I want us to build a tattoo machine for working artists who do fine lines all day. They keep telling me that the cheap ones can't be adjusted or mended. Ours should hold like a pen and take the needle bars they already buy: 140 mm from eye to points, the eye's grommet fits a 3.2 mm pin, and the bar's lower end needs a 4.1 mm passage. The needles are small round groups of three, which run in a 1 mm guide. I'd like about 100 strokes a second, with a stroke between 2 and 4 mm that the artist can change with bare fingers. How far the needles stick out must adjust by at least 5 mm. Whatever the ink sits in must be lead-free, and that part must come off for cleaning. Worn parts should change with an ordinary screwdriver.

It runs from the usual foot-switched DC supply, through a cord with two clips that need two bare terminals. It should start at 3.5 V, run up to 6.5 V and never draw more than 1.5 A. Reckon on 10 N sideways at the needle end and a 20 N tug on either terminal. Ready for work it has to fit a case slot 190 mm high, 80 long and 45 wide, and weigh under 280 g, because it's in the hand for hours.

We'll make about 300 a year. It's a middle-priced tool: not throwaway, not a showpiece. We're a small turning and milling shop, with no money for press tools or moulding dies and one person at the assembly bench.

---

**What moves the needle**

The needle needs about 3 mm of travel, a hundred times a second: 360,000 strokes an hour. A small motor with a crank would do that, but a crank has one throw, and another stroke means another crank. The brief wants the stroke changed with bare fingers. So I choose an electromagnet that pulls down a sprung steel bar and breaks its own circuit, like a doorbell. One thumb screw then sets where the circuit breaks, and with it stroke and speed. Most of its pieces are also things this shop can turn or mill.

A pivot pin for the bar would wear at that rate, so the bar hangs on a leaf spring that is both hinge and return spring.

**Two coils, in line**

Two coils side by side give a closed iron path: up one core, along the bar, down the other and back through a yoke. Set across the machine, coils with 18.5 mm washers at 20.5 mm pitch would take 39 mm. The arm, its gap and the terminals add about 15 mm, which breaks the 45 mm limit. Set in line they fit, and the bar lies along them and reaches over the needle tube.

Each coil has 400 turns of 0.35 mm wire, 2.7 ohm. In series at 6.5 V they draw 6.5 / 5.4 = 1.2 A with the contact shut. Six layers bring the wire's end back to the bottom, where its start leaves through a groove in the lower washer. A 22 µF capacitor under the wrap quenches the spark.

The cores are low-carbon steel, 9 mm at the ends. The yoke is 2 x 16 mm strip, as wide as its seat allows when centred on the cores. At 32 mm² it has less section than a core's foot (50 mm²), which I accept to keep the stack low.

**Bar and springs**

The bar is mild steel, 32.5 x 9.5 x 4.8 mm, with a 3.2 mm pin turned on its end for the grommet; about 12 g. The pin crosses the tube's axis 42.5 mm from the hinge, so each degree is 0.74 mm of needle travel, and 4 degrees is 3.0 mm. The front core stops the bar. The rear core stays 0.1 mm lower, so that the bar can't stick to both, and a shim under the front core, picked with a feeler gauge, sets that gap.

The rear spring is 0.5 mm thick, 12.7 wide, and flexes over 10.6 mm: EI/L gives 45 Nmm a degree. It is bent 2 degrees beyond the working position so that it holds the contact closed. With the bar down it is therefore 6 degrees from free, at 6 x 85 = 510 MPa. Using up the spare 8 mm of case length would lower that stress, but would also cut the stiffness to 57% and slow the bar, so I stay short. Whether the spring endures this at 360,000 strokes an hour isn't shown; its fatigue life must be worked out before release.

The front spring is 0.4 mm thick and curves up to the contact screw. Bent 1.3 mm, it presses with about 2.4 N. As the bar falls it leaves the screw and opens the circuit; on the way up it cushions the return.

**A frame open on one side**

The frame has a flat base for coils and tube, and one curved arm that rises beside them and carries the contact post above the front spring. The other side stays open, so coils and springs go in from there. Milled from solid it would start as a 0.9 kg block of brass and end mostly as swarf. Sand casting needs only a pattern. It asks for walls of about 4 mm, 2 degrees of draft on the arm, rounded edges, and 2 mm of stock on the base and the arm's inner face. All holes are drilled afterwards.

I choose brass because the frame is also the return conductor, and bare brass makes good contact at a few volts. Aluminium would be lighter, but its oxide is a poor joint. Brass carries no flux, which is why the yoke is there.

**Keeping live parts off the frame**

The contact post and the upper terminal are live. The screw of each passes through a 5 mm hole in the arm: the post's in two turned laminate bushes, the terminal's in one, with a flat laminate insulator on the outside. The spigots are short enough that the flanges clamp first. The lower terminal is a steel stud pressed straight into the arm.

**Settings that stay put**

Everything here shakes. The contact screw is held by an acetal ball under a thumb lock screw, so stroke needs no tools. The rear spring sits on a saddle that screws up and down in a brass pillar. A collar jams it at any height, and a set screw from the arm steadies the collar. Bought screws in tapped holes have locking patches, and the terminal nut gets thread lock.

**The tube**

With the bar down, the pin is 133.4 mm above the tip's end when the grip is screwed fully in. A 140 mm needle bar then shows 6.6 mm of needle. Screwing the grip out six turns of its M7 x 1 thread brings that to 0.6 mm, with the base's 4 mm still engaged. A ring jams the setting.

The grip is 11 mm across, with 36 mm of diamond knurl. Its 4.2 mm bore is drilled from both ends, since it is 70.5 mm long, nearly 17 diameters. Ink can be thrown up into it, so the grip is lead-free brass, which drills more slowly than the free-cutting kind with its 3% or so of lead. The tip is a separate piece in the same lead-free brass. It screws into the grip until a pilot seats beyond the thread and keeps ink out of it.

**Making and assembly**

Yoke, springs and the thin washers of post and terminal are laser cut, the springs from tempered strip, then bent and stress-relieved. The bar is sawn from flat stock and its pin turned. Coil washers are milled from laminate sheet, which a laser would char. The other round pieces are turned. Slotted screws, nut, shims, the bar's washer, capacitor, solder tag and ball are bought.

The frame stud is pressed in first, then the live terminal's bush and screw go in from inside. The coils are wound on their cores, linked and wrapped as a pair, and screwed down from below over yoke and shim. The pillar follows, the terminal is closed with the short lead under its nut, and saddle, collar and set screw go on. Then come the bar with its springs, the contact post, the long lead soldered to its tag, a test for shorts to the frame, and the tube. Last, the post is swung down and the contact set.

**Check against the brief**

The model below doesn't yet have the new windings, the stiffer front spring and the rear spring's new bend that this list calls for; all three hold up its release.

- Needle bar and guide: met; 3.2 mm pin, 4.1 mm least passage above the 1 mm guide.
- Stroke 2 to 4 mm, set by fingers: missed at both ends. I estimate 2.3 to 3.6 mm at contact gaps of 0.7 to 3.0 mm, 2.7 as set. To be tested. A stiffer front spring must make the bar follow the screw more closely; it is to be worked out. It and the longer stroke both cost starting voltage, as the stiffer spring needs a wider contact gap for the same stroke. The screw can back out 7 mm with the post's thread still fully engaged, which allows that, but at 4 mm the rear spring has only 0.6 degree of bend left to close the contact, so its extra bend is to be worked out too.
- About 100 strokes a second: to be tested. I estimate 74 Hz for the bar, with a needle bar on its pin, on the rear spring alone; the front spring stiffens the top of the stroke. The speed with the stiffer one must be worked out; if it falls short, the rear spring must be stiffer or the bar lighter.
- Needle adjustment of 5 mm: met, 6 mm.
- Start at 3.5 V: missed at the normal setting. I estimate 4.2 V at a contact gap of 1.4 mm, 3.2 V at 0.7 and 5.4 V at 3.0. Both coils must be rewound with more turns of thicker wire, worked out for 3.5 V at the normal stroke with the stiffer front spring, and at least 6.5 / 1.5 = 4.3 ohm in all; the copper takes some of the 30 g in hand. The buyer must say whether longer strokes may start higher.
- Under 1.5 A: to be measured on the new windings, cold, at 6.5 V with the contact held shut. The present ones draw 1.2 A, but at 4.3 ohm the new ones would take the whole 1.5 A. The capacitor also takes a brief charging peak each time the contact closes, which is to be tested; above 1.5 A, the capacitor needs a series resistor.
- Running at 6.5 V: not shown; the new coils' heat over hours of work is to be worked out and tested.
- Two bare terminals: met; about 5 mm of the live screw and 7.5 mm of the stud stand free for the clips.
- Held like a pen: artists must try the 11 mm grip.
- 10 N at the tip: met. With the grip fully out, 10 x 98.5 = 985 Nmm on the M7 thread root over its bore (13.6 mm³) is 72 MPa; drawn C260 yields at about 275.
- 20 N on a terminal: met. The frame stud is worse: 20 x 6.5 = 130 Nmm on its M2.5 root (0.73 mm³) is 179 MPa in steel that, cold-drawn, yields at about 400.
- Case slot: met. Height is 171 mm at worst, with post down, contact screw backed out and grip out; length 72, width 39.
- Under 280 g: about 250 g estimated, to be weighed.
- Lead-free where the ink sits, and removable: met by the tip, which unscrews. Ink thrown higher can reach the grip's bore, so the grip is lead-free brass too, and also screws out.
- Worn parts by screwdriver: met; both springs and the bar are held by slotted screws.
- Middle price at 300 a year: not costed; parts and bench time must be, before release.

Two more weak spots. Nothing keys the pillar against turning; mainly its base screw's clamp holds it. A spanner on the pillar's flats takes the collar's tightening, but a test must show that the clamp holds in running, or the pillar must get a dowel. And the bar left free rises 2 degrees above its working place, so the two springs share the contact's overlap and the setting has to be made on the running machine.

design.py (build123d, millimetres) builds the pieces and their assembly, and ends with product, the parts list, where each made piece names the folder of its shop programs. Its other words: bodies: what moves as one, the first standing still; joins: how the copies of a body hold; joints: a tree, each at 0 in the pose drawn; after: joints that move first; holds_by: the pair that keeps a setting, or hand, or load; stops: copies that meet at the end of a range; springs: their two ends; cables: drawn only; order: each copy with the way it comes from, and how far; show: about six seconds of the product at work; stands: false if it is held, hung or bolted down; comes_out: pulls right out; flexes: a piece that bends as the hinge; bends: pressed aside as the other moves; in_place: wound, tied or threaded where it sits; yearly: how many are made in a year; spec: the ratings, loads, sizes and flows of such a product.

FILE: design.py
"""The tube's axis is z. Heights named _H, and places on the arm (x, height), count from the underside of the base."""
from math import cos, radians, sin, sqrt, tan

from build123d import *

# Metric threads, coarse but for the tip's: pitch, clearance drill, and the chamfer that starts a screw
PITCH = {2.5: 0.45, 3: 0.5, 4: 0.7, 5: 0.8, 6: 0.5, 7: 1.0}
CLEAR = {2.5: 2.7, 3: 3.2, 4: 4.3}
MAIN_M, SMALL_M, STUD_M, SADDLE_M, TIP_M, TUBE_M = 4, 3, 2.5, 5, 6, 7
LEAD_IN = {2.5: 0.3, 3: 0.4, 4: 0.5, 5: 0.5, 6: 0.35, 7: 0.6}
EDGE = 0.3

# Tip, grip and lock ring
TIP_D, TIP_L, TIP_CONE, TIP_BLEND, TIP_END_D, TIP_KNURL = 6, 25.5, 15, 40, 1.6, (14, 19)
TIP_SPIGOT, TIP_THREAD, TIP_PILOT_D, TIP_PILOT_L = 7, 5.8, 5.3, 2  # the pilot's end seats in the grip, and keeps ink out of the thread
TIP_BORE, TIP_THROAT, NEEDLE_D = 4.1, 10, 1  # passes the end of a standard needle bar, and guides its round liner of three needles
TIP_MOUTH, FUNNEL = 4.5, 60  # two funnels of this included angle lead the points into bore and throat
GRIP_D, GRIP_L, KNURL_AT, TAPER_AT, NECK_AT, GRIP_THREAD = 11, 77.5, 5.5, 42, 58, 16
GRIP_ROUND = 1
GRIP_TAP, GRIP_BORE = 6.2, 4.2
RING_D, RING_L, RING_BOSS_D, RING_BOSS_L = 11, 3.5, 8.5, 1
KNURL_STARTS, KNURL_LEAD, KNURL_DEPTH = 24, 60, 0.25  # 30 degree diamonds on grip and ring, drawn pointed; the light knurls on tip and thumb screws aren't drawn
GRIP_ROWS, RING_ROWS = 29, 2
BASE_Z = 92.5
KNURL_ROW = KNURL_LEAD / KNURL_STARTS / 2

# Frame
BASE_T, NOSE_X = 4, 8  # the tube's thread is only as long as the base is thick; the lock ring backs it
BASE_W, BASE_FILLET, STEP_X, STEP_R = 18, 2, -40, 3
ARM_Y, ARM_T, ARM_DRAFT, ARM_ROUND = -10, 4.5, 2, 0.8  # milled inner face and thickness
ARM_BACK = [(-59.3, 0), (-45.3, 41.5), (-7, 63.7)]
ARM_FRONT = [(-41, 0), (-38.7, 17.5), (-30.7, 35.5), (-3.8, 55.3)]
EYE, EYE_D = (-4, 61), 11.5
LIVE_STUD, FRAME_STUD, SET_SCREW = (-51.3, 18.3), (-47.2, 6), (-50.5, 29)
LEAD_HOLES, LEAD_HOLE_D, LEAD_D = [(-43.5, 21), (-15.5, 55.8)], 3.2, 2.8
FRONT_X, REAR_X, PILLAR_X = -14.5, -35, -52.3
SINK_D = 8.4  # takes DIN 963 M4
FACE_Y, HEEL_X = ARM_Y - ARM_T, ARM_BACK[0][0]
STEP_L = sqrt(STEP_R ** 2 - (STEP_R + ARM_Y + BASE_W / 2) ** 2)  # the blend from the base's near edge out to the arm
STOCK = 2  # on the casting's machined faces

# Magnet
YOKE_T, YOKE_END, YOKE_R = 2, 8.5, 1
YOKE_W = 16
WASHER_D, WASHER_T = 9, 0.8  # ISO 7089 M4, and the middle size of the shim
POLE_H = 38.5
REAR_GAP = 0.1  # the rear pole stays clear, so that the bar can't stick; the shim is picked with a feeler gauge to give this
CORE_D, CORE_FOOT = 9, 1
CORE_PLAY = 0.06  # the washers slip on up to a shoulder, and are bonded with epoxy
CORE_BODY_D, CORE_TAP, LINER_T = 9.5, 7.5, 0.1
CHEEK_D, LOWER_T, UPPER_T = 18.5, 2, 1.5
GROOVE_AT, GROOVE_W, GROOVE_DEPTH = 5, 1.5, 0.6  # takes the winding's start out under its layers, on the side away from the yoke
WINDING_D, WINDING_L, WIRE_D = 14.2, 25, 0.4
WRAP_T, WRAP_LAP, WRAP_SLANT = 0.15, (12, 19), 7
CAPACITOR_D, CAPACITOR_L, CAPACITOR_PITCH, CAPACITOR_H, SLEEVE_D = 6.3, 11, 2.5, 16, 1.6  # between the windings, under the wrap
COIL_PITCH, YOKE_H = FRONT_X - REAR_X, BASE_T + YOKE_T
WINDING_AT = CORE_FOOT + LOWER_T
FRONT_CORE_L, REAR_CORE_L = POLE_H - YOKE_H - WASHER_T, POLE_H - YOKE_H - REAR_GAP

# Armature and springs, measured along the bar from the rear spring's bend
HINGE_X, LIFT = -42.5, 4
BAR_L, BAR_W, BAR_T = 32.5, 9.5, 4.8
BAR_AT, BAR_HOLE = 5.5, 11  # leaves the rear spring 10.6 to flex in, at 85 MPa a degree
PIN_D, PIN_L, PIN_TAPER, PIN_END_D = 3.2, 12.5, 6.5, 1  # 1/8 inch pin for a needle bar's grommet
SPRING_W, REAR_T, FRONT_T, TAIL_R = 12.7, 0.5, 0.4, 1
REAR_TAIL, REAR_NOSE, REAR_BEND_R = 21.5, 16, 3
REAR_PRELOAD = 2  # degrees of extra bend, which close the contact; the bar is drawn at the top of its working stroke, and rises so much more when left free
FRONT_FLAT, FRONT_R, FRONT_BEND, FRONT_TIP_L, FRONT_TIP_W = 19, 42, 25.5, 9.5, 6
SADDLE_H = POLE_H + BAR_T
REAR_BEND_L = radians(LIFT) * (REAR_BEND_R + REAR_T)

# Spring mount
PILLAR_D, PILLAR_L = 8.5, 23.7
PILLAR_TAP, PILLAR_TOP_TAP = 9.5, 12
COLLAR_D, COLLAR_L = 10.5, 6
PILLAR_FLATS, COLLAR_FLATS, SADDLE_FLATS, SADDLE_TURN = (7, 8), (9, 3), (8, 3), 45  # for spanners: size across, and length
COLLAR_TURN = 45  # any angle serves: the collar stops where its thread jams
SADDLE_D, SADDLE_T = 10, 3
SADDLE_SHANK, SADDLE_PLAIN, SADDLE_TAP = 20, 1.5, 4.5
CLAMP_D, CLAMP_T, CLAMP_CHAMFER = 8.3, 2.4, 0.6
SET_SCREW_L, DOG_D, DOG_L = 8, 2, 1.5  # ISO 7435 M3
DOG_Y = -sqrt((COLLAR_D / 2) ** 2 - (SET_SCREW[0] - DOG_D / 2 - PILLAR_X) ** 2)  # where the dog's end bears on the collar

# Contact post and terminals
POST_D, POST_END_Y, POST_WASHER_D, SHEET_T = 6.5, 7.5, 11.5, 1
PAD_D = 2.4
POST_BUSH_D, BUSH_T = 11, 1
POST_BUSH_L, TERMINAL_BUSH_D, TERMINAL_BUSH_L, BUSH_HOLE, BUSH_PLAY = 1.7, 10, 3.5, 5, 0.1
TAG_T, TAG_W, TAG_L, TAG_ANGLE = 0.4, 2.6, 7.5, 200
CONTACT_ANGLE, CONTACT_REACH = 14, 10.4  # the contact screw above level, and from the post's axis to its tip
CONTACT_L, CONTACT_HEAD_D, CONTACT_HEAD_L, THUMB_PLAIN = 16, 6, 3, 1
LOCK_HEAD_D = 5
LOCK_L, LOCK_HEAD_L = 8, 3
INSULATOR, INSULATOR_R = [(-5, -3), (-0.3, -6.2), (7.3, -1), (3.2, 5), (-1.5, 5.3), (-4.8, 4)], 1.5
TERMINAL_WASHER_D, STUD_COLLAR_D, STUD_COLLAR_L, STUD_L = 9.2, 7.5, 2, 9.5
STUD_HOLE, STUD_PRESS, STUD_SPIGOT = 3.5, 0.025, 4  # the frame stud's spigot is pressed into a reamed hole in the arm
TERMINAL_SCREW_L, TERMINAL_HEAD_D, TERMINAL_FLATS = 15, 8, (7, 3)  # a spanner reaches the flats from behind, between bush and pillar
POST_Y = ARM_Y + BUSH_T + SHEET_T + TAG_T
POST_L = POST_END_Y - POST_Y

# Bought screws
SUNK_HEAD_D, SUNK_HEAD_L, SUNK_SLOT = 7.5, 2.2, (1, 1)  # DIN 963 M4; slots are width and depth
ROUND_HEAD_D, ROUND_HEAD_L, ROUND_SLOT = 5.5, 2.7, (0.8, 1.3)  # DIN 86 M3
PAN_HEAD_D, PAN_HEAD_L, PAN_SLOT = 8, 2.4, (1.2, 1.2)  # DIN 85 M4
HEX_AF, NUT_L = 5, 2  # ISO 4032 M2.5
BASE_SCREW_L, BAR_SCREW_L, SPRING_SCREW_L, POST_SCREW_L = 12, 6, 6, 14

UP, DOWN = (Align.CENTER, Align.CENTER, Align.MIN), (Align.CENTER, Align.CENTER, Align.MAX)


def tap_drill(m):
    return round(m - PITCH[m], 2)


def drill_depth(m, tapped):
    """A blind hole is drilled three pitches deeper than its thread."""
    return round(tapped + 3 * PITCH[m], 1)


def rims(part, *heights):
    """The largest circular edge at each height."""
    circles = part.edges().filter_by(GeomType.CIRCLE)
    return [circles.filter_by_position(Axis.Z, z - 0.01, z + 0.01).sort_by(SortBy.RADIUS)[-1] for z in heights]


def ring(outer, bore, length, edge=0):
    with BuildPart() as p:
        Cylinder(outer / 2, length, align=UP)
        Hole(bore / 2)
        if edge:
            chamfer(rims(p, 0, length), edge)
    return p.part


def flats(across, length):
    """What two spanner flats take away, from z = 0 up."""
    with BuildPart() as p:
        with GridLocations(0, 2 * across, 1, 2):
            Box(2 * across, across, length, align=UP)
    return p.part


def knurl(d, low, rows):
    """A solid band of diamonds: crests and roots alternate both ways, and each groove runs from root to root."""
    def at(k, row):
        return Vector(d / 2 - (k + row) % 2 * KNURL_DEPTH, 0, low + row * KNURL_ROW).rotate(Axis.Z, k * 180 / KNURL_STARTS)

    around = range(2 * KNURL_STARTS)
    outlines = [[at(k, row) for k in around] for row in (0, rows)]
    for row in range(rows):
        for k in around:
            cell = [at(k, row), at(k + 1, row), at(k + 1, row + 1), at(k, row + 1)] * 2
            outlines += [cell[root:root + 3] for root in range(4) if (k + row + root) % 2]
    return Solid(Shell([Face(Wire.make_polygon(corners)) for corners in outlines]))


def arm():
    """The side arm: drafted from its inner face, its outer edges rounded, with stock under its foot."""
    with BuildPart() as p:
        with BuildSketch(Plane.XZ.offset(-ARM_Y)):
            with BuildLine():
                back = ThreePointArc(*ARM_BACK)
                front = ThreePointArc(*ARM_FRONT[:3])
                neck = TangentArc(front @ 1, ARM_FRONT[3], tangent=front % 1)
                Line(back @ 1, neck @ 1)
                Polyline(back @ 0, back @ 0 - (0, STOCK), front @ 0 - (0, STOCK), front @ 0)
            make_face()
            with Locations(EYE):
                Circle(EYE_D / 2)
        extrude(amount=ARM_T, taper=ARM_DRAFT)
        fillet(p.edges().group_by(Axis.Y)[0], ARM_ROUND)
    return p.part


def make_frame():
    side, nose = BASE_W / 2, NOSE_X - BASE_W / 2
    with BuildPart() as p:
        with BuildSketch():
            with BuildLine():
                Polyline((STEP_X, ARM_Y), (HEEL_X, ARM_Y), (HEEL_X, side), (nose, side))
                ThreePointArc((nose, side), (NOSE_X, 0), (nose, -side))
                Line((nose, -side), (STEP_X + STEP_L, -side))
                RadiusArc((STEP_X + STEP_L, -side), (STEP_X, ARM_Y), -STEP_R)
            make_face()
        extrude(amount=BASE_T + BASE_FILLET)
        with BuildSketch(Plane.YZ):  # the coil seat, which blends into the arm
            with Locations((ARM_Y, BASE_T)):
                RectangleRounded(2 * BASE_W, BASE_W, BASE_FILLET, align=(Align.MIN, Align.MIN))
        extrude(amount=-HEEL_X, both=True, mode=Mode.SUBTRACT)
        add(arm())
        split(bisect_by=Plane.XY)
        Hole(TUBE_M / 2, BASE_T)
        with Locations(*[Location((x, 0, 0), (180, 0, 0)) for x in (FRONT_X, REAR_X, PILLAR_X)]):
            CounterSinkHole(CLEAR[MAIN_M] / 2, SINK_D / 2, BASE_T, 90)
        with BuildSketch(Plane.XZ.offset(-ARM_Y - BASE_FILLET)):
            for places, d in (([EYE, LIVE_STUD], BUSH_HOLE), (LEAD_HOLES, LEAD_HOLE_D), ([FRAME_STUD], STUD_HOLE), ([SET_SCREW], SMALL_M)):
                with Locations(*places):
                    Circle(d / 2)
        extrude(amount=2 * ARM_T, mode=Mode.SUBTRACT)
    return p.part


def make_yoke():
    with BuildPart() as p:
        with BuildSketch():
            RectangleRounded(COIL_PITCH + 2 * YOKE_END, YOKE_W, YOKE_R)
            with GridLocations(COIL_PITCH, 0, 2, 1):
                Circle(CLEAR[MAIN_M] / 2, mode=Mode.SUBTRACT)
        extrude(amount=YOKE_T)
    return p.part


def core(length):
    with BuildPart() as p:
        Cylinder((CORE_D - CORE_PLAY) / 2, length, align=UP)
        chamfer(rims(p, 0, length), EDGE)
        with Locations((0, 0, WINDING_AT)):
            Cylinder(CORE_BODY_D / 2, WINDING_L, align=UP)
        Hole(MAIN_M / 2, CORE_TAP)
        Hole(tap_drill(MAIN_M) / 2, drill_depth(MAIN_M, CORE_TAP))
    return p.part


def make_front_core():
    return core(FRONT_CORE_L)


def make_rear_core():
    return core(REAR_CORE_L)


def make_upper_coil_washer():
    return ring(CHEEK_D, CORE_D, UPPER_T)


def make_lower_coil_washer():
    with BuildPart() as p:
        add(ring(CHEEK_D, CORE_D, LOWER_T))
        with BuildSketch(Plane.XY.offset(LOWER_T)):
            with Locations((GROOVE_AT + CHEEK_D / 2, 0)):
                SlotOverall(CHEEK_D, GROOVE_W)
        extrude(amount=-GROOVE_DEPTH, mode=Mode.SUBTRACT)
    return p.part


def make_core_tape():
    return ring(CORE_BODY_D + 2 * LINER_T, CORE_BODY_D, WINDING_L)


def make_winding():
    return ring(WINDING_D, CORE_BODY_D + 2 * LINER_T, WINDING_L)


def make_coil_wrap():
    """Tape round both windings; the middle turn laps the other two, with its upper edge aslant."""
    with BuildPart() as p:
        with BuildSketch(Plane.XY.offset(WRAP_LAP[0])):
            SlotCenterToCenter(COIL_PITCH, WINDING_D + 6 * WRAP_T)
        extrude(amount=WINDING_L)
        split(bisect_by=Plane(Pos(0, 0, WRAP_LAP[1]) * Rot(0, WRAP_SLANT, 0)), keep=Keep.BOTTOM)
        for layers, mode in ((2, Mode.ADD), (0, Mode.SUBTRACT)):
            with BuildSketch(Plane.XY.offset(-WASHER_T)):
                SlotCenterToCenter(COIL_PITCH, WINDING_D + 2 * layers * WRAP_T)
            extrude(amount=WINDING_L + WASHER_T, mode=mode)
        with Locations((COIL_PITCH / 2, 0, -WASHER_T), (-COIL_PITCH / 2, 0, WINDING_L - WASHER_T)):  # the front coil stands higher by its shim
            Box(COIL_PITCH, CHEEK_D, WASHER_T, align=UP, mode=Mode.SUBTRACT)
    return p.part


def make_armature():
    """Along x, from the rear end of the bar's axis."""
    with BuildPart() as p:
        Box(BAR_L, BAR_W, BAR_T, align=(Align.MIN, Align.CENTER, Align.CENTER))
        with BuildSketch(Plane.XY.shift_origin((BAR_L, 0, 0))):
            Polygon((0, 0), (PIN_L, 0), (PIN_L, PIN_END_D / 2), (PIN_L - PIN_TAPER, PIN_D / 2), (0, PIN_D / 2), align=None)
        revolve(axis=Axis.X)
        with Locations((BAR_HOLE - BAR_AT, 0, 0)):
            Hole(MAIN_M / 2)
    return p.part


def leaf(flat, thickness, radius, angle, tip):
    """A strip that lies on z = 0 from x = -flat to 0, bends up about an inner radius, and runs on straight."""
    with BuildPart() as p:
        with BuildSketch(Plane.XZ):
            with BuildLine():
                bend = JernArc((0, 0), (1, 0), radius + thickness, angle)
                Line((-flat, 0), (0, 0))
                PolarLine(bend @ 1, tip, angle)
                offset(amount=thickness, side=Side.LEFT, kind=Kind.INTERSECTION)
            make_face()
        extrude(amount=SPRING_W / 2, both=True)
    return p.part


def make_rear_spring():
    with BuildPart() as p:
        add(leaf(REAR_TAIL, REAR_T, REAR_BEND_R, LIFT, REAR_NOSE - REAR_BEND_L))
        fillet(p.edges().filter_by(Axis.Z).group_by(Axis.X)[0], TAIL_R)
        with Locations((PILLAR_X - HINGE_X, 0, 0)):
            Hole(CLEAR[SMALL_M] / 2)
        with Locations(Rot(0, -LIFT, 0) * Pos(BAR_HOLE, 0, 0)):
            Hole(CLEAR[MAIN_M] / 2)
    return p.part


def make_front_spring():
    outer = FRONT_R + FRONT_T
    with BuildPart() as p:
        add(leaf(FRONT_FLAT - BAR_AT, FRONT_T, FRONT_R, FRONT_BEND, FRONT_TIP_L))
        with Locations((BAR_HOLE - FRONT_FLAT, 0, 0)):
            Hole(CLEAR[MAIN_M] / 2)
        with BuildSketch(Plane(Pos(0, 0, outer) * Rot(0, -FRONT_BEND, 0) * Pos(0, 0, -outer))):  # the taper to the contact
            Polygon((0, SPRING_W / 2), (FRONT_TIP_L, FRONT_TIP_W / 2), (FRONT_TIP_L, SPRING_W / 2), align=None)
            mirror(about=Plane.XZ)
        extrude(amount=1, both=True, mode=Mode.SUBTRACT)
    return p.part


def make_pillar():
    with BuildPart() as p:
        add(ring(PILLAR_D, tap_drill(MAIN_M), PILLAR_L, EDGE))
        Hole(MAIN_M / 2, PILLAR_TAP)
        with Locations((0, 0, PILLAR_L)):
            Hole(SADDLE_M / 2, PILLAR_TOP_TAP)
            Hole(tap_drill(SADDLE_M) / 2, drill_depth(SADDLE_M, PILLAR_TOP_TAP))
        add(flats(*PILLAR_FLATS), mode=Mode.SUBTRACT)
    return p.part


def make_lock_collar():
    """Its flats lie above the set screw, which thus meets a plain round at any angle."""
    with BuildPart() as p:
        add(ring(COLLAR_D, SADDLE_M, COLLAR_L, EDGE))
        with Locations((0, 0, COLLAR_L - COLLAR_FLATS[1])):
            add(flats(*COLLAR_FLATS), mode=Mode.SUBTRACT)
    return p.part


def make_saddle():
    with BuildPart() as p:
        Cylinder(SADDLE_D / 2, SADDLE_T, align=DOWN)
        Cylinder(SADDLE_M / 2, SADDLE_T + SADDLE_SHANK, align=DOWN)
        chamfer(rims(p, 0, -SADDLE_T), EDGE)
        chamfer(rims(p, -SADDLE_T - SADDLE_SHANK), LEAD_IN[SADDLE_M])
        Hole(SMALL_M / 2, SADDLE_TAP)
        Hole(tap_drill(SMALL_M) / 2, drill_depth(SMALL_M, SADDLE_TAP))
        with Locations((0, 0, -SADDLE_T)):
            add(flats(*SADDLE_FLATS), mode=Mode.SUBTRACT)
    return p.part


def make_clamp_washer():
    with BuildPart() as p:
        add(ring(CLAMP_D, CLEAR[SMALL_M], CLAMP_T))
        chamfer(rims(p, CLAMP_T), CLAMP_CHAMFER)
    return p.part


def make_contact_post():
    """Tapped right through, so that neither the post screw nor the lock screw can bottom."""
    with BuildPart() as p:
        add(ring(POST_D, SMALL_M, POST_L, EDGE))
        with Locations(Location((0, 0, -POST_Y), (0, 90, 0))):
            Hole(SMALL_M / 2)
    return p.part


def thumb_screw(length, head_d, head_l):
    with BuildPart() as p:
        Cylinder(head_d / 2, head_l, align=UP)
        Cylinder(SMALL_M / 2, length, align=DOWN)
        chamfer(rims(p, 0, head_l), EDGE)
        chamfer(rims(p, -length), LEAD_IN[SMALL_M])
    return p.part


def make_contact_screw():
    return thumb_screw(CONTACT_L, CONTACT_HEAD_D, CONTACT_HEAD_L)


def make_lock_screw():
    return thumb_screw(LOCK_L, LOCK_HEAD_D, LOCK_HEAD_L)


def bush(flange, m, spigot):
    """A shoulder washer that keeps a live screw off the frame. A metal washer or head covers its flange, which is thus only squeezed."""
    with BuildPart() as p:
        Cylinder(flange / 2, BUSH_T, align=UP)
        Cylinder((BUSH_HOLE - BUSH_PLAY) / 2, spigot, align=DOWN)
        Hole(CLEAR[m] / 2)
    return p.part


def make_post_bush():
    return bush(POST_BUSH_D, SMALL_M, POST_BUSH_L)


def make_terminal_bush():
    return bush(TERMINAL_BUSH_D, STUD_M, TERMINAL_BUSH_L)


def make_post_washer():
    return ring(POST_WASHER_D, CLEAR[SMALL_M], SHEET_T)


def make_terminal_washer():
    return ring(TERMINAL_WASHER_D, CLEAR[STUD_M], SHEET_T)


def make_insulator():
    with BuildPart() as p:
        with BuildSketch() as s:
            Polygon(*INSULATOR, align=None)
            fillet(s.vertices(), INSULATOR_R)
            Circle(CLEAR[STUD_M] / 2, mode=Mode.SUBTRACT)
        extrude(amount=SHEET_T)
    return p.part


def make_terminal_screw():
    """Its wide head grips the bush harder than the nut's thread drags, so it doesn't spin."""
    with BuildPart() as p:
        Cylinder(TERMINAL_HEAD_D / 2, TERMINAL_FLATS[1], align=UP)
        Cylinder(STUD_M / 2, TERMINAL_SCREW_L, align=DOWN)
        chamfer(rims(p, -TERMINAL_SCREW_L, 0, TERMINAL_FLATS[1]), EDGE)
        add(flats(*TERMINAL_FLATS), mode=Mode.SUBTRACT)
    return p.part


def make_frame_stud():
    with BuildPart() as p:
        Cylinder(STUD_COLLAR_D / 2, STUD_COLLAR_L, align=UP)
        Cylinder(STUD_M / 2, STUD_L, align=UP)
        Cylinder((STUD_HOLE + STUD_PRESS) / 2, STUD_SPIGOT, align=DOWN)
        chamfer(rims(p, -STUD_SPIGOT, STUD_COLLAR_L, STUD_L), EDGE)
    return p.part

def make_grip():
    """Its bore passes a standard needle bar, and leaves it room to lean under its rubber band."""
    with BuildPart() as p:
        with BuildSketch(Plane.XZ):
            Polygon((0, 0), (GRIP_D / 2, 0), (GRIP_D / 2, TAPER_AT), (TUBE_M / 2, NECK_AT), (TUBE_M / 2, GRIP_L), (0, GRIP_L), align=None)
        revolve()
        fillet(rims(p, 0), GRIP_ROUND)
        chamfer(rims(p, GRIP_L), LEAD_IN[TUBE_M])
        with Locations((0, 0, KNURL_AT)):
            Cylinder(GRIP_D, GRIP_ROWS * KNURL_ROW, align=UP, mode=Mode.SUBTRACT)
        add(knurl(GRIP_D, KNURL_AT, GRIP_ROWS), clean=False)
        with BuildSketch(Plane.XZ):
            for d, depth in ((TIP_M, GRIP_TAP), (tap_drill(TIP_M), TIP_SPIGOT), (GRIP_BORE, GRIP_L)):
                Rectangle(d / 2, depth, align=Align.MIN)
            Polygon((GRIP_BORE / 2, GRIP_L - EDGE), (GRIP_BORE / 2 + EDGE, GRIP_L), (GRIP_BORE / 2, GRIP_L), align=None)
        revolve(mode=Mode.SUBTRACT, clean=False)
    return p.part


def make_lock_ring():
    with BuildPart() as p:
        Cylinder(RING_D / 2, RING_L, align=DOWN)
        Cylinder(RING_BOSS_D / 2, RING_L + RING_BOSS_L, align=DOWN)
        chamfer(rims(p, 0, -RING_L), EDGE)
        Cylinder(RING_D, RING_ROWS * KNURL_ROW, align=DOWN, mode=Mode.SUBTRACT)
        add(knurl(RING_D, -RING_ROWS * KNURL_ROW, RING_ROWS))
        Hole(TUBE_M / 2)
    return p.part


def funnel(wide, narrow):
    """The length of a funnel between two diameters."""
    return (wide - narrow) / 2 / tan(radians(FUNNEL / 2))


def make_tip():
    top = TIP_L + TIP_SPIGOT
    with BuildPart() as p:
        with BuildSketch(Plane.XZ) as s:
            Polygon((NEEDLE_D / 2, 0), (TIP_END_D / 2, 0), (TIP_D / 2, TIP_CONE), (TIP_D / 2, top - TIP_PILOT_L - LEAD_IN[TIP_M]),
                    (TIP_PILOT_D / 2, top - TIP_PILOT_L), (TIP_PILOT_D / 2, top), (TIP_MOUTH / 2, top), (TIP_BORE / 2, top - funnel(TIP_MOUTH, TIP_BORE)),
                    (TIP_BORE / 2, TIP_THROAT + funnel(TIP_BORE, NEEDLE_D)), (NEEDLE_D / 2, TIP_THROAT), align=None)
            fillet(s.vertices().group_by(Axis.X)[-1].sort_by(Axis.Y)[0], TIP_BLEND)
        revolve()
    return p.part


# Bought parts
def slotted_screw(m, length, head, slot):
    with BuildPart() as p:
        Cylinder(m / 2, length, align=DOWN)
        chamfer(rims(p, -length), LEAD_IN[m])
        add(head)
        with Locations((0, 0, p.part.bounding_box().max.Z)):
            Box(3 * m, *slot, align=DOWN, mode=Mode.SUBTRACT)
    return p.part


def round_head(length):
    with BuildPart() as head:
        Cylinder(ROUND_HEAD_D / 2, ROUND_HEAD_L, align=UP)
        fillet(rims(head, ROUND_HEAD_L), ROUND_HEAD_L - 0.1)
    return slotted_screw(SMALL_M, length, head.part, ROUND_SLOT)


def make_base_screw():
    with BuildPart() as head:
        Cylinder(SUNK_HEAD_D / 2, SUNK_HEAD_L, align=DOWN)
        chamfer(rims(head, -SUNK_HEAD_L), (SUNK_HEAD_D - MAIN_M) / 2)
    return slotted_screw(MAIN_M, BASE_SCREW_L, head.part, SUNK_SLOT)


def make_post_screw():
    return round_head(POST_SCREW_L)


def make_spring_screw():
    return round_head(SPRING_SCREW_L)


def make_armature_screw():
    with BuildPart() as head:
        Cylinder(PAN_HEAD_D / 2, PAN_HEAD_L, align=UP)
        fillet(rims(head, PAN_HEAD_L), PAN_HEAD_L / 2)
    return slotted_screw(MAIN_M, BAR_SCREW_L, head.part, PAN_SLOT)


def make_set_screw():
    with BuildPart() as p:
        Cylinder(DOG_D / 2, DOG_L, align=UP)
        with Locations((0, 0, SET_SCREW_L)):
            Cylinder(SMALL_M / 2, SET_SCREW_L - DOG_L, align=DOWN)
            Box(0.4, SMALL_M, 1, align=DOWN, mode=Mode.SUBTRACT)
    return p.part


def make_terminal_nut():
    with BuildPart() as p:
        Cylinder(HEX_AF / 2 + 0.5, NUT_L, align=UP)
        chamfer(rims(p, 0, NUT_L), 0.5)
        with BuildSketch():
            RegularPolygon(HEX_AF / 2, 6, major_radius=False)
        extrude(amount=NUT_L, mode=Mode.INTERSECT)
        Hole(STUD_M / 2)
    return p.part


def make_capacitor():
    with BuildPart() as p:
        Cylinder(CAPACITOR_D / 2, CAPACITOR_L, align=UP)
        fillet(rims(p, 0, CAPACITOR_L), EDGE)
    return p.part


def make_shim():
    return ring(WASHER_D, CLEAR[MAIN_M], WASHER_T)


def make_armature_washer():
    return make_shim()


def make_solder_tag():
    with BuildPart() as p:
        with BuildSketch():
            Circle(POST_D / 2)
            Rectangle(TAG_L, TAG_W, align=(Align.MIN, Align.CENTER))
            Circle(CLEAR[SMALL_M] / 2, mode=Mode.SUBTRACT)
        extrude(amount=TAG_T)
    return p.part


def make_lock_pad():
    with BuildPart() as p:
        Sphere(PAD_D / 2)
    return p.part


def on_axis(x, h):
    return Pos(x, 0, BASE_Z + h)


def near(place, y):
    """At a place on the arm, z toward the viewer."""
    return Pos(place[0], y, BASE_Z + place[1]) * Rot(90, 0, 0)


def far(place, y):
    return Pos(place[0], y, BASE_Z + place[1]) * Rot(-90, 0, 0)


FRONT_COIL, REAR_COIL = on_axis(FRONT_X, YOKE_H + WASHER_T), on_axis(REAR_X, YOKE_H)
COILS = (FRONT_COIL, REAR_COIL)
LOWER_WASHERS = (FRONT_COIL * Pos(0, 0, CORE_FOOT) * Rot(0, 0, 180), REAR_COIL * Pos(0, 0, CORE_FOOT))  # their grooves face each other
CAPACITOR = on_axis(REAR_X + sqrt(WINDING_D * CAPACITOR_D), CAPACITOR_H) * Pos(0, (CAPACITOR_D - WINDING_D) / 2, 0)  # in the corner of rear winding and wrap
BAR = on_axis(HINGE_X, SADDLE_H) * Rot(0, -LIFT, 0)
POST = far(EYE, 0) * Rot(0, 0, -CONTACT_ANGLE)  # x along the contact screw

if __name__ == "__main__":
    assembly = Compound(children=[
        on_axis(0, 0) * make_frame(),  # Frame-1
        on_axis((FRONT_X + REAR_X) / 2, BASE_T) * make_yoke(),  # Yoke-1
        on_axis(FRONT_X, YOKE_H) * make_shim(),  # Shim-1
        FRONT_COIL * make_front_core(),  # Front core-1
        REAR_COIL * make_rear_core(),  # Rear core-1
        *[place * make_lower_coil_washer() for place in LOWER_WASHERS],  # Lower coil washer
        *[coil * Pos(0, 0, WINDING_AT + WINDING_L) * make_upper_coil_washer() for coil in COILS],  # Upper coil washer
        *[coil * Pos(0, 0, WINDING_AT) * make_core_tape() for coil in COILS],  # Core tape
        *[coil * Pos(0, 0, WINDING_AT) * make_winding() for coil in COILS],  # Winding
        CAPACITOR * make_capacitor(),  # Capacitor-1
        FRONT_COIL * Pos(-COIL_PITCH / 2, 0, WINDING_AT) * make_coil_wrap(),  # Coil wrap-1
        *[on_axis(x, 0) * Rot(180, 0, 0) * make_base_screw() for x in (FRONT_X, REAR_X, PILLAR_X)],  # Base screw
        on_axis(PILLAR_X, BASE_T) * make_pillar(),  # Pillar-1
        on_axis(PILLAR_X, BASE_T + PILLAR_L) * Rot(0, 0, COLLAR_TURN) * make_lock_collar(),  # Lock collar-1
        on_axis(PILLAR_X, SADDLE_H) * Rot(0, 0, SADDLE_TURN) * make_saddle(),  # Saddle-1
        near(SET_SCREW, DOG_Y) * make_set_screw(),  # Set screw-1
        on_axis(HINGE_X, SADDLE_H) * make_rear_spring(),  # Rear spring-1
        on_axis(PILLAR_X, SADDLE_H + REAR_T) * make_clamp_washer(),  # Clamp washer-1
        on_axis(PILLAR_X, SADDLE_H + REAR_T + CLAMP_T) * make_spring_screw(),  # Spring screw-1
        BAR * Pos(BAR_AT, 0, -BAR_T / 2) * make_armature(),  # Armature-1
        BAR * Pos(FRONT_FLAT, 0, REAR_T) * make_front_spring(),  # Front spring-1
        BAR * Pos(BAR_HOLE, 0, REAR_T + FRONT_T) * make_armature_washer(),  # Armature washer-1
        BAR * Pos(BAR_HOLE, 0, REAR_T + FRONT_T + WASHER_T) * make_armature_screw(),  # Armature screw-1
        *[place * make_post_bush() for place in (near(EYE, FACE_Y), far(EYE, ARM_Y))],  # Post bush
        *[place * make_post_washer() for place in (near(EYE, FACE_Y - BUSH_T), far(EYE, ARM_Y + BUSH_T))],  # Post washer
        near(EYE, FACE_Y - BUSH_T - SHEET_T) * Rot(0, 0, -60) * make_post_screw(),  # Post screw-1
        far(EYE, POST_Y - TAG_T) * Rot(0, 0, -TAG_ANGLE) * make_solder_tag(),  # Solder tag-1
        POST * Pos(0, 0, POST_Y) * make_contact_post(),  # Contact post-1
        POST * Pos(CONTACT_REACH - CONTACT_L, 0, 0) * Rot(0, -90, 0) * make_contact_screw(),  # Contact screw-1
        POST * Pos(0, 0, SMALL_M / 2 + PAD_D / 2) * make_lock_pad(),  # Lock pad-1
        POST * Pos(0, 0, SMALL_M / 2 + PAD_D + LOCK_L) * make_lock_screw(),  # Lock screw-1
        far(LIVE_STUD, ARM_Y) * make_terminal_bush(),  # Terminal bush-1
        far(LIVE_STUD, ARM_Y + BUSH_T) * make_terminal_screw(),  # Terminal screw-1
        near(LIVE_STUD, FACE_Y) * make_insulator(),  # Insulator-1
        near(LIVE_STUD, FACE_Y - SHEET_T) * make_terminal_washer(),  # Terminal washer-1
        near(LIVE_STUD, FACE_Y - 2 * SHEET_T) * Rot(0, 0, -10) * make_terminal_nut(),  # Terminal nut-1
        near(FRAME_STUD, FACE_Y) * make_frame_stud(),  # Frame stud-1
        Pos(0, 0, TIP_L) * make_grip(),  # Grip-1
        on_axis(0, 0) * make_lock_ring(),  # Lock ring-1
        make_tip(),  # Tip-1
    ])


def spot(place, x=0, y=0, z=0):
    return list((place * Pos(x, y, z)).position)


def on_arm(place, y):
    return [place[0], y, BASE_Z + place[1]]


def thread(male, m, start, end):
    return {"male": male, "d": m, "pitch": PITCH[m], "from": [0, 0, start], "to": [0, 0, end]}


def made(folder, material, finish, *threads, **more):
    return {"folder": folder, "material": material, "finish": finish, "threads": list(threads), **more}


def screw(name, m, start, end):
    """The whole machine shakes, so each screw in a tapped hole has a reusable locking patch."""
    return {"bought": f"{name}, steel 8.8, locking patch DIN 267-28", "material": "bolt steel 23MnB4", "finish": "zinc steel", "threads": [thread(True, m, start, end)]}


def cable(d, finish, *points):
    return {"d": d, "finish": finish, "through": [["frame", place, way] for place, way in points]}


def put(copy, way, travel):
    return {"put": [copy], "from": way, "travel": travel}


def coil_steps(name, n):
    return {"group": f"{name.lower()} coil", "steps": [
        {"put": [f"{name} core-1"]}, put(f"Lower coil washer-{n}", BELOW, 5), put(f"Upper coil washer-{n}", ABOVE, 6),
        {"put": [f"Core tape-{n}"], "in_place": "wound"}, {"put": [f"Winding-{n}"], "in_place": "wound"}]}


ABOVE, BELOW, NEAR, FAR, BEHIND = [0, 0, 1], [0, 0, -1], [0, -1, 0], [0, 1, 0], [-1, 0, 0]
BRASS, STEEL, LAMINATE, RED, BROWN, BLACK = "brass C360", "free-cutting steel 11SMnPb30", "phenolic laminate", "#cc3344 plastic", "#5a3a32 plastic", "black plastic"
BAR_UP = [-sin(radians(LIFT)), 0, cos(radians(LIFT))]
CONTACT_WAY = [cos(radians(CONTACT_ANGLE)), 0, sin(radians(CONTACT_ANGLE))]
SWING = CONTACT_ANGLE + 90 - FRONT_BEND - LIFT  # brings the contact screw square to the front spring
BACK_OFF = -1.75 * 360  # then the screw is 1.4 clear with the bar down; at rest it bends the front spring by 1.3 with 2.4 N, and leaves the pin 2.7 of stroke
OVERSHOOT = -1  # in running, the bar swings this far above its drawn place
DEPTH_TURN = 6 * 360  # the grip's working range; a 140 needle bar needs about half of it
LEAD_Y = FACE_Y - 2
UNDER_NUT = spot(near(LIVE_STUD, FACE_Y - 2 * SHEET_T - WIRE_D / 2), -0.8, -2.4)
ON_TAG = spot(far(EYE, POST_Y) * Rot(0, 0, -TAG_ANGLE), TAG_L - 1)
# Sleeved runs, as places and directions: live terminal to front coil; rear coil through the arm to the contact post
SHORT_LEAD = [([-49.8, FACE_Y - 3.7, 106.1], [5, 0, -1]), ([-39.8, FACE_Y - 2.2, 104], [5, 1, -1]), ([-23, -8, 101.2], [5, 3, -0.6])]
LONG_LEAD = [([-32.5, -9.2, 103], [-1, 0, 0.5]), ([-39.1, -8.5, 107.6], [-1, 0.2, 1]), ([-43, -7.8, 112], [-0.3, -0.3, 1]),
             (on_arm(LEAD_HOLES[0], ARM_Y), NEAR), (on_arm(LEAD_HOLES[0], FACE_Y), NEAR),
             ([-42.3, LEAD_Y, 116.5], [1, 0, 2]), ([-35.7, LEAD_Y, 128], [2, 0, 3]), ([-28.2, LEAD_Y, 136.6], [1, 0, 1]), ([-18, LEAD_Y, 146.4], [5, 0, 4]),
             (on_arm(LEAD_HOLES[1], FACE_Y), FAR), (on_arm(LEAD_HOLES[1], ARM_Y), FAR), ([-13.5, -7, 149.5], [3, 0, 1])]
# Inside the wrap: the windings' ends, on their outer layers; and the link, from groove to groove, with its splice in a sleeve
FRONT_END, REAR_END = (spot(coil * Rot(0, 0, angle), (WINDING_D + WIRE_D) / 2, 0, WINDING_AT + WIRE_D) for coil, angle in zip(COILS, (-145, -35)))
FRONT_GROOVE, REAR_GROOVE = ([spot(place, x, 0, LOWER_T - WIRE_D / 2) for x in (GROOVE_AT + WIRE_D, WINDING_D / 2 + WIRE_D)] for place in LOWER_WASHERS)
SPLICE = [([-23, 1.5, 104], [0, 1, 2]), ([-24.7, 3.5, 107], BEHIND), ([-26.4, 1.5, 103.4], [0, -1, -2])]

product = {
    "name": "Two-coil tattoo machine",
    "yearly": 300,
    "stands": False,
    "pieces": {
        "Frame": made("frame", "brass CC754S", "brass", thread(False, TUBE_M, 0, BASE_T),
                      {"male": False, "d": SMALL_M, "pitch": PITCH[SMALL_M], "from": [SET_SCREW[0], FACE_Y, SET_SCREW[1]], "to": [SET_SCREW[0], ARM_Y, SET_SCREW[1]]}),
        "Yoke": made("yoke", "mild steel S235", "nickel"),
        "Front core": made("front_core", STEEL, "blackened steel"),
        "Rear core": made("rear_core", STEEL, "blackened steel"),
        "Lower coil washer": made("lower_coil_washer", LAMINATE, BROWN),
        "Upper coil washer": made("upper_coil_washer", LAMINATE, BROWN),
        "Armature": made("armature", "mild steel S235", "zinc steel"),
        "Rear spring": made("rear_spring", "spring steel", "steel", flexible=True),
        "Front spring": made("front_spring", "spring steel", "steel", flexible=True),
        "Pillar": made("pillar", BRASS, "brass", thread(False, SADDLE_M, PILLAR_L, PILLAR_L - PILLAR_TOP_TAP)),
        "Lock collar": made("lock_collar", STEEL, "zinc steel", thread(False, SADDLE_M, 0, COLLAR_L)),
        "Saddle": made("saddle", STEEL, "blackened steel", thread(True, SADDLE_M, -SADDLE_T - SADDLE_PLAIN, -SADDLE_T - SADDLE_SHANK)),
        "Clamp washer": made("clamp_washer", STEEL, "zinc steel"),
        "Contact post": made("contact_post", BRASS, "nickel", thread(False, SMALL_M, POST_L, 0),
                             {"male": False, "d": SMALL_M, "pitch": PITCH[SMALL_M], "from": [-POST_D / 2, 0, -POST_Y], "to": [POST_D / 2, 0, -POST_Y]}),
        "Contact screw": made("contact_screw", "nickel silver", "nickel silver", thread(True, SMALL_M, -THUMB_PLAIN, -CONTACT_L)),
        "Lock screw": made("lock_screw", BRASS, "copper", thread(True, SMALL_M, -THUMB_PLAIN, -LOCK_L)),
        "Post bush": made("post_bush", LAMINATE, BLACK),
        "Post washer": made("post_washer", "copper", "copper"),
        "Terminal bush": made("terminal_bush", LAMINATE, BLACK),
        "Insulator": made("insulator", LAMINATE, BLACK),
        "Terminal washer": made("terminal_washer", "brass C260", "brass"),
        "Terminal screw": made("terminal_screw", STEEL, "brass", thread(True, STUD_M, -TERMINAL_SCREW_L, -ARM_T)),
        "Frame stud": made("frame_stud", STEEL, "brass", thread(True, STUD_M, STUD_L, STUD_COLLAR_L + THUMB_PLAIN)),
        "Grip": made("grip", "brass C260", "brass", thread(True, TUBE_M, GRIP_L, GRIP_L - GRIP_THREAD), thread(False, TIP_M, 0, GRIP_TAP)),  # lead-free, as ink can be thrown up into its bore
        "Lock ring": made("lock_ring", BRASS, "brass", thread(False, TUBE_M, 0, -RING_L - RING_BOSS_L)),
        "Tip": made("tip", "brass C260", "brass", thread(True, TIP_M, TIP_L + TIP_SPIGOT - TIP_PILOT_L, TIP_L + TIP_SPIGOT - TIP_PILOT_L - TIP_THREAD)),  # lead-free: it holds the ink, and the needles rub in it
        "Winding": {"bought": "enamelled copper wire 0.35 mm, 400 turns wound on the core, 2.7 ohm", "material": "copper", "finish": "copper", "grams": 13},
        "Core tape": {"bought": "polyimide insulating tape, 25 wide", "material": "polyimide", "finish": "#c8801e plastic", "grams": 0.1},
        "Coil wrap": {"bought": "red PVC insulating tape", "material": "PVC", "finish": "#d23c34 plastic"},
        "Capacitor": {"bought": f"bipolar electrolytic capacitor 22 uF 35 V, 105 C, {CAPACITOR_D} x {CAPACITOR_L}", "finish": BLACK, "grams": 0.6},
        "Base screw": screw(f"slotted countersunk screw DIN 963 M4x{BASE_SCREW_L}", MAIN_M, -SUNK_HEAD_L, -BASE_SCREW_L),
        "Armature screw": screw(f"slotted pan head screw DIN 85 M4x{BAR_SCREW_L}", MAIN_M, 0, -BAR_SCREW_L),
        "Spring screw": screw(f"slotted round head screw DIN 86 M3x{SPRING_SCREW_L}", SMALL_M, 0, -SPRING_SCREW_L),
        "Post screw": screw(f"slotted round head screw DIN 86 M3x{POST_SCREW_L}", SMALL_M, 0, -POST_SCREW_L),
        "Set screw": screw(f"slotted set screw with dog point ISO 7435 M3x{SET_SCREW_L}", SMALL_M, SET_SCREW_L, DOG_L),
        "Terminal nut": {"bought": "ISO4032 M2.5", "material": "cold-heading steel C10C", "finish": "nickel"},  # locked with a drop of wicking thread lock once it clamps the lead
        "Shim": {"bought": f"precision shim washer {CLEAR[MAIN_M]} x {WASHER_D} x {WASHER_T}, picked from a set of 0.7 to 0.9 in steps of 0.05", "material": "mild steel S235", "finish": "brass"},  # brass-plated steel: it carries the flux
        "Armature washer": {"bought": "ISO7089 M4"},
        "Solder tag": {"bought": "solder tag M3, tinned", "material": "brass C260", "finish": "tin"},
        "Lock pad": {"bought": f"acetal ball {PAD_D} mm", "material": "acetal (POM)", "finish": "white plastic"},
    },
    "bodies": {
        # The saddle screws up and down in the pillar to set both air gaps, with the spring screw eased. The collar then jams it on the pillar,
        # and the set screw is nipped lightly onto the collar's round to steady the mount from the arm. This is set once, and is no joint here
        "frame": ["Frame-1"],
        "armature": ["Armature-1", "Front spring-1", "Armature washer-1", "Armature screw-1"],
        "post": ["Contact post-1", "Post screw-1", "Lock pad-1", "Lock screw-1"],  # post screw and lock screw are eased before their settings are moved
        "contact screw": ["Contact screw-1"],
        "grip": ["Grip-1", "Tip-1"],
        "lock ring": ["Lock ring-1"],
    },
    "joins": [
        *([f"{side} coil washer-{n}", f"{name} core-1", "glue"] for n, name in ((1, "Front"), (2, "Rear")) for side in ("Lower", "Upper")),
        *([f"Core tape-{n}", f"{name} core-1", "linked"] for n, name in ((1, "Front"), (2, "Rear"))),
        *([f"Winding-{n}", f"Core tape-{n}", "linked"] for n in (1, 2)),
        *(["Coil wrap-1", f"Winding-{n}", "tie"] for n in (1, 2)),  # self-adhesive tape, wound on tight
        ["Capacitor-1", "Winding-2", "glue"],  # bedded in silicone, and taped over by the wrap
        ["Frame stud-1", "Frame-1", "press"],
    ],

    "joints": [
        # The coils drive it. The rear spring bends over its free length
        {"name": "stroke", "type": "hinge", "on": "frame", "moves": "armature", "at": spot(BAR), "axis": FAR, "range": [OVERSHOOT, LIFT],
         "flexes": "Rear spring-1", "after": {"contact": BACK_OFF, "contact angle": SWING}},
        # At both ends the contact screw, head or tip, lies on the front spring; it can be forced past it
        {"name": "contact angle", "type": "hinge", "on": "frame", "moves": "post", "at": spot(POST), "axis": FAR, "range": [-50, SWING + 20],
         "holds_by": ["Post screw-1", "Post washer-1"], "after": {"contact": BACK_OFF}},
        {"name": "contact", "type": "screw", "on": "post", "moves": "contact screw", "at": spot(POST), "axis": CONTACT_WAY, "pitch": PITCH[SMALL_M], "range": [-28 * 360, 2.5 * 360],
         "comes_out": True, "holds_by": ["Lock pad-1", "Contact screw-1"]},
        {"name": "needle depth", "type": "screw", "on": "frame", "moves": "grip", "at": [0, 0, BASE_Z], "axis": BELOW, "pitch": PITCH[TUBE_M], "range": [0, GRIP_THREAD / PITCH[TUBE_M] * 360],
         "comes_out": True, "holds_by": ["Lock ring-1", "Frame-1"]},
        # Slackened, the ring ends on the run-out of the grip's thread, which isn't drawn
        {"name": "lock", "type": "screw", "on": "grip", "moves": "lock ring", "at": [0, 0, BASE_Z], "axis": BELOW, "pitch": PITCH[TUBE_M], "range": [-DEPTH_TURN, 180],
         "after": {"needle depth": DEPTH_TURN}},
    ],
    "stops": [{"joint": "stroke", "at": LIFT, "between": ["Armature-1", "Front core-1"]}, {"joint": "lock", "at": -DEPTH_TURN, "between": ["Lock ring-1", "Frame-1"]}],
    "springs": [{"copy": "Rear spring-1", "from": ["frame", spot(on_axis(PILLAR_X, SADDLE_H))], "to": ["armature", spot(BAR, BAR_HOLE)]}],
    "bends": [["Front spring-1", "Contact screw-1"]],
    # A foot-switched, current-limited DC supply is clipped to the two studs. It runs at about 100 Hz; the watts are those with the contact held shut.
    "spec": {"volts": 6, "watts": 7, "size": [72, None, 160], "grams": 250, "loads": [
        {"on": "Tip-1", "newtons": 10, "way": [1, 0, 0]},  # on the skin
        {"on": "Frame stud-1", "newtons": 20, "way": BELOW}, {"on": "Terminal screw-1", "newtons": 20, "way": BELOW}]},  # a tug on the cord
    "cables": [
        # The leads are the windings' own wire in red sleeves. One bared end is looped under the terminal nut and the other soldered to the tag; the loop isn't drawn
        cable(WIRE_D, "copper", (UNDER_NUT, [1, 0, -2]), *SHORT_LEAD, ([-22.3, -6.6, 101.5], [0, 2, 1]), ([-22.2, -5.4, 102.7], [1, 1, 1]), (FRONT_END, [1, 0, 0])),
        cable(LEAD_D, RED, *SHORT_LEAD),
        # The link joins the windings' starts, so that their poles are opposite.
        cable(WIRE_D, "copper", *((place, BEHIND) for place in FRONT_GROOVE), *SPLICE, *((place, BEHIND) for place in REAR_GROOVE[::-1])),
        cable(SLEEVE_D, RED, *SPLICE),
        cable(WIRE_D, "copper", (REAR_END, [1, -1, 0]), ([-27.1, -6, 101.3], [0, -1, -1]), ([-28.3, -7.9, 100.9], [-1, -1, 0]), *LONG_LEAD, (ON_TAG, [3, -1, 1])),
        cable(LEAD_D, RED, *LONG_LEAD),
        # The capacitor lies across both windings and quenches the spark; its sleeved leads are soldered to their ends.
        *(cable(2 * WIRE_D, BLACK, (spot(CAPACITOR, side * CAPACITOR_PITCH / 2), BELOW), (end, [side, 0, -1])) for side, end in ((1, FRONT_END), (-1, REAR_END))),
    ],
    "order": [
        {"put": ["Frame-1"]},
        put("Frame stud-1", NEAR, 10),
        put("Terminal bush-1", FAR, 10), put("Terminal screw-1", FAR, 25),
        put("Yoke-1", FAR, 25), put("Shim-1", FAR, 25),
        coil_steps("Front", 1), coil_steps("Rear", 2),
        {"group": "coil pair", "steps": [{"put": ["@front coil"]}, put("@rear coil", BEHIND, 20), put("Capacitor-1", NEAR, 15), {"put": ["Coil wrap-1"], "in_place": "wound"}]},
        put("@coil pair", FAR, 25), put("Base screw-1", BELOW, 15), put("Base screw-2", BELOW, 15),
        put("Pillar-1", FAR, 20), put("Base screw-3", BELOW, 15),
        put("Insulator-1", NEAR, 15), put("Terminal washer-1", NEAR, 15), put("Terminal nut-1", NEAR, 15),
        {"group": "saddle", "steps": [{"put": ["Saddle-1"]}, put("Lock collar-1", BELOW, 15)]}, put("@saddle", ABOVE, 15), put("Set screw-1", NEAR, 12),
        {"group": "armature", "steps": [{"put": ["Armature-1"]}, put("Rear spring-1", BAR_UP, 10), put("Front spring-1", BAR_UP, 10),
                                        put("Armature washer-1", BAR_UP, 10), put("Armature screw-1", BAR_UP, 12)]},
        put("@armature", FAR, 25), put("Clamp washer-1", ABOVE, 10), put("Spring screw-1", ABOVE, 12),
        put("Post bush-1", NEAR, 6), put("Post bush-2", FAR, 6), put("Post washer-2", FAR, 6), put("Solder tag-1", FAR, 6),
        {"group": "post", "steps": [{"put": ["Contact post-1"]}, put("Contact screw-1", [-v for v in CONTACT_WAY], 18), put("Lock pad-1", FAR, 10), put("Lock screw-1", FAR, 10)]},
        put("@post", FAR, 25), put("Post washer-1", NEAR, 6), put("Post screw-1", NEAR, 15),
        {"group": "grip", "steps": [{"put": ["Grip-1"]}, put("Tip-1", BELOW, 10), put("Lock ring-1", ABOVE, 20)]}, put("@grip", BELOW, 15),
    ],
    "show": [
        {"move": {"contact": BACK_OFF}, "seconds": 0.6},
        {"move": {"contact angle": SWING}, "seconds": 1},
        *({"move": {"stroke": angle}, "seconds": 0.25} for angle in (LIFT, 0) * 8),
    ],
}
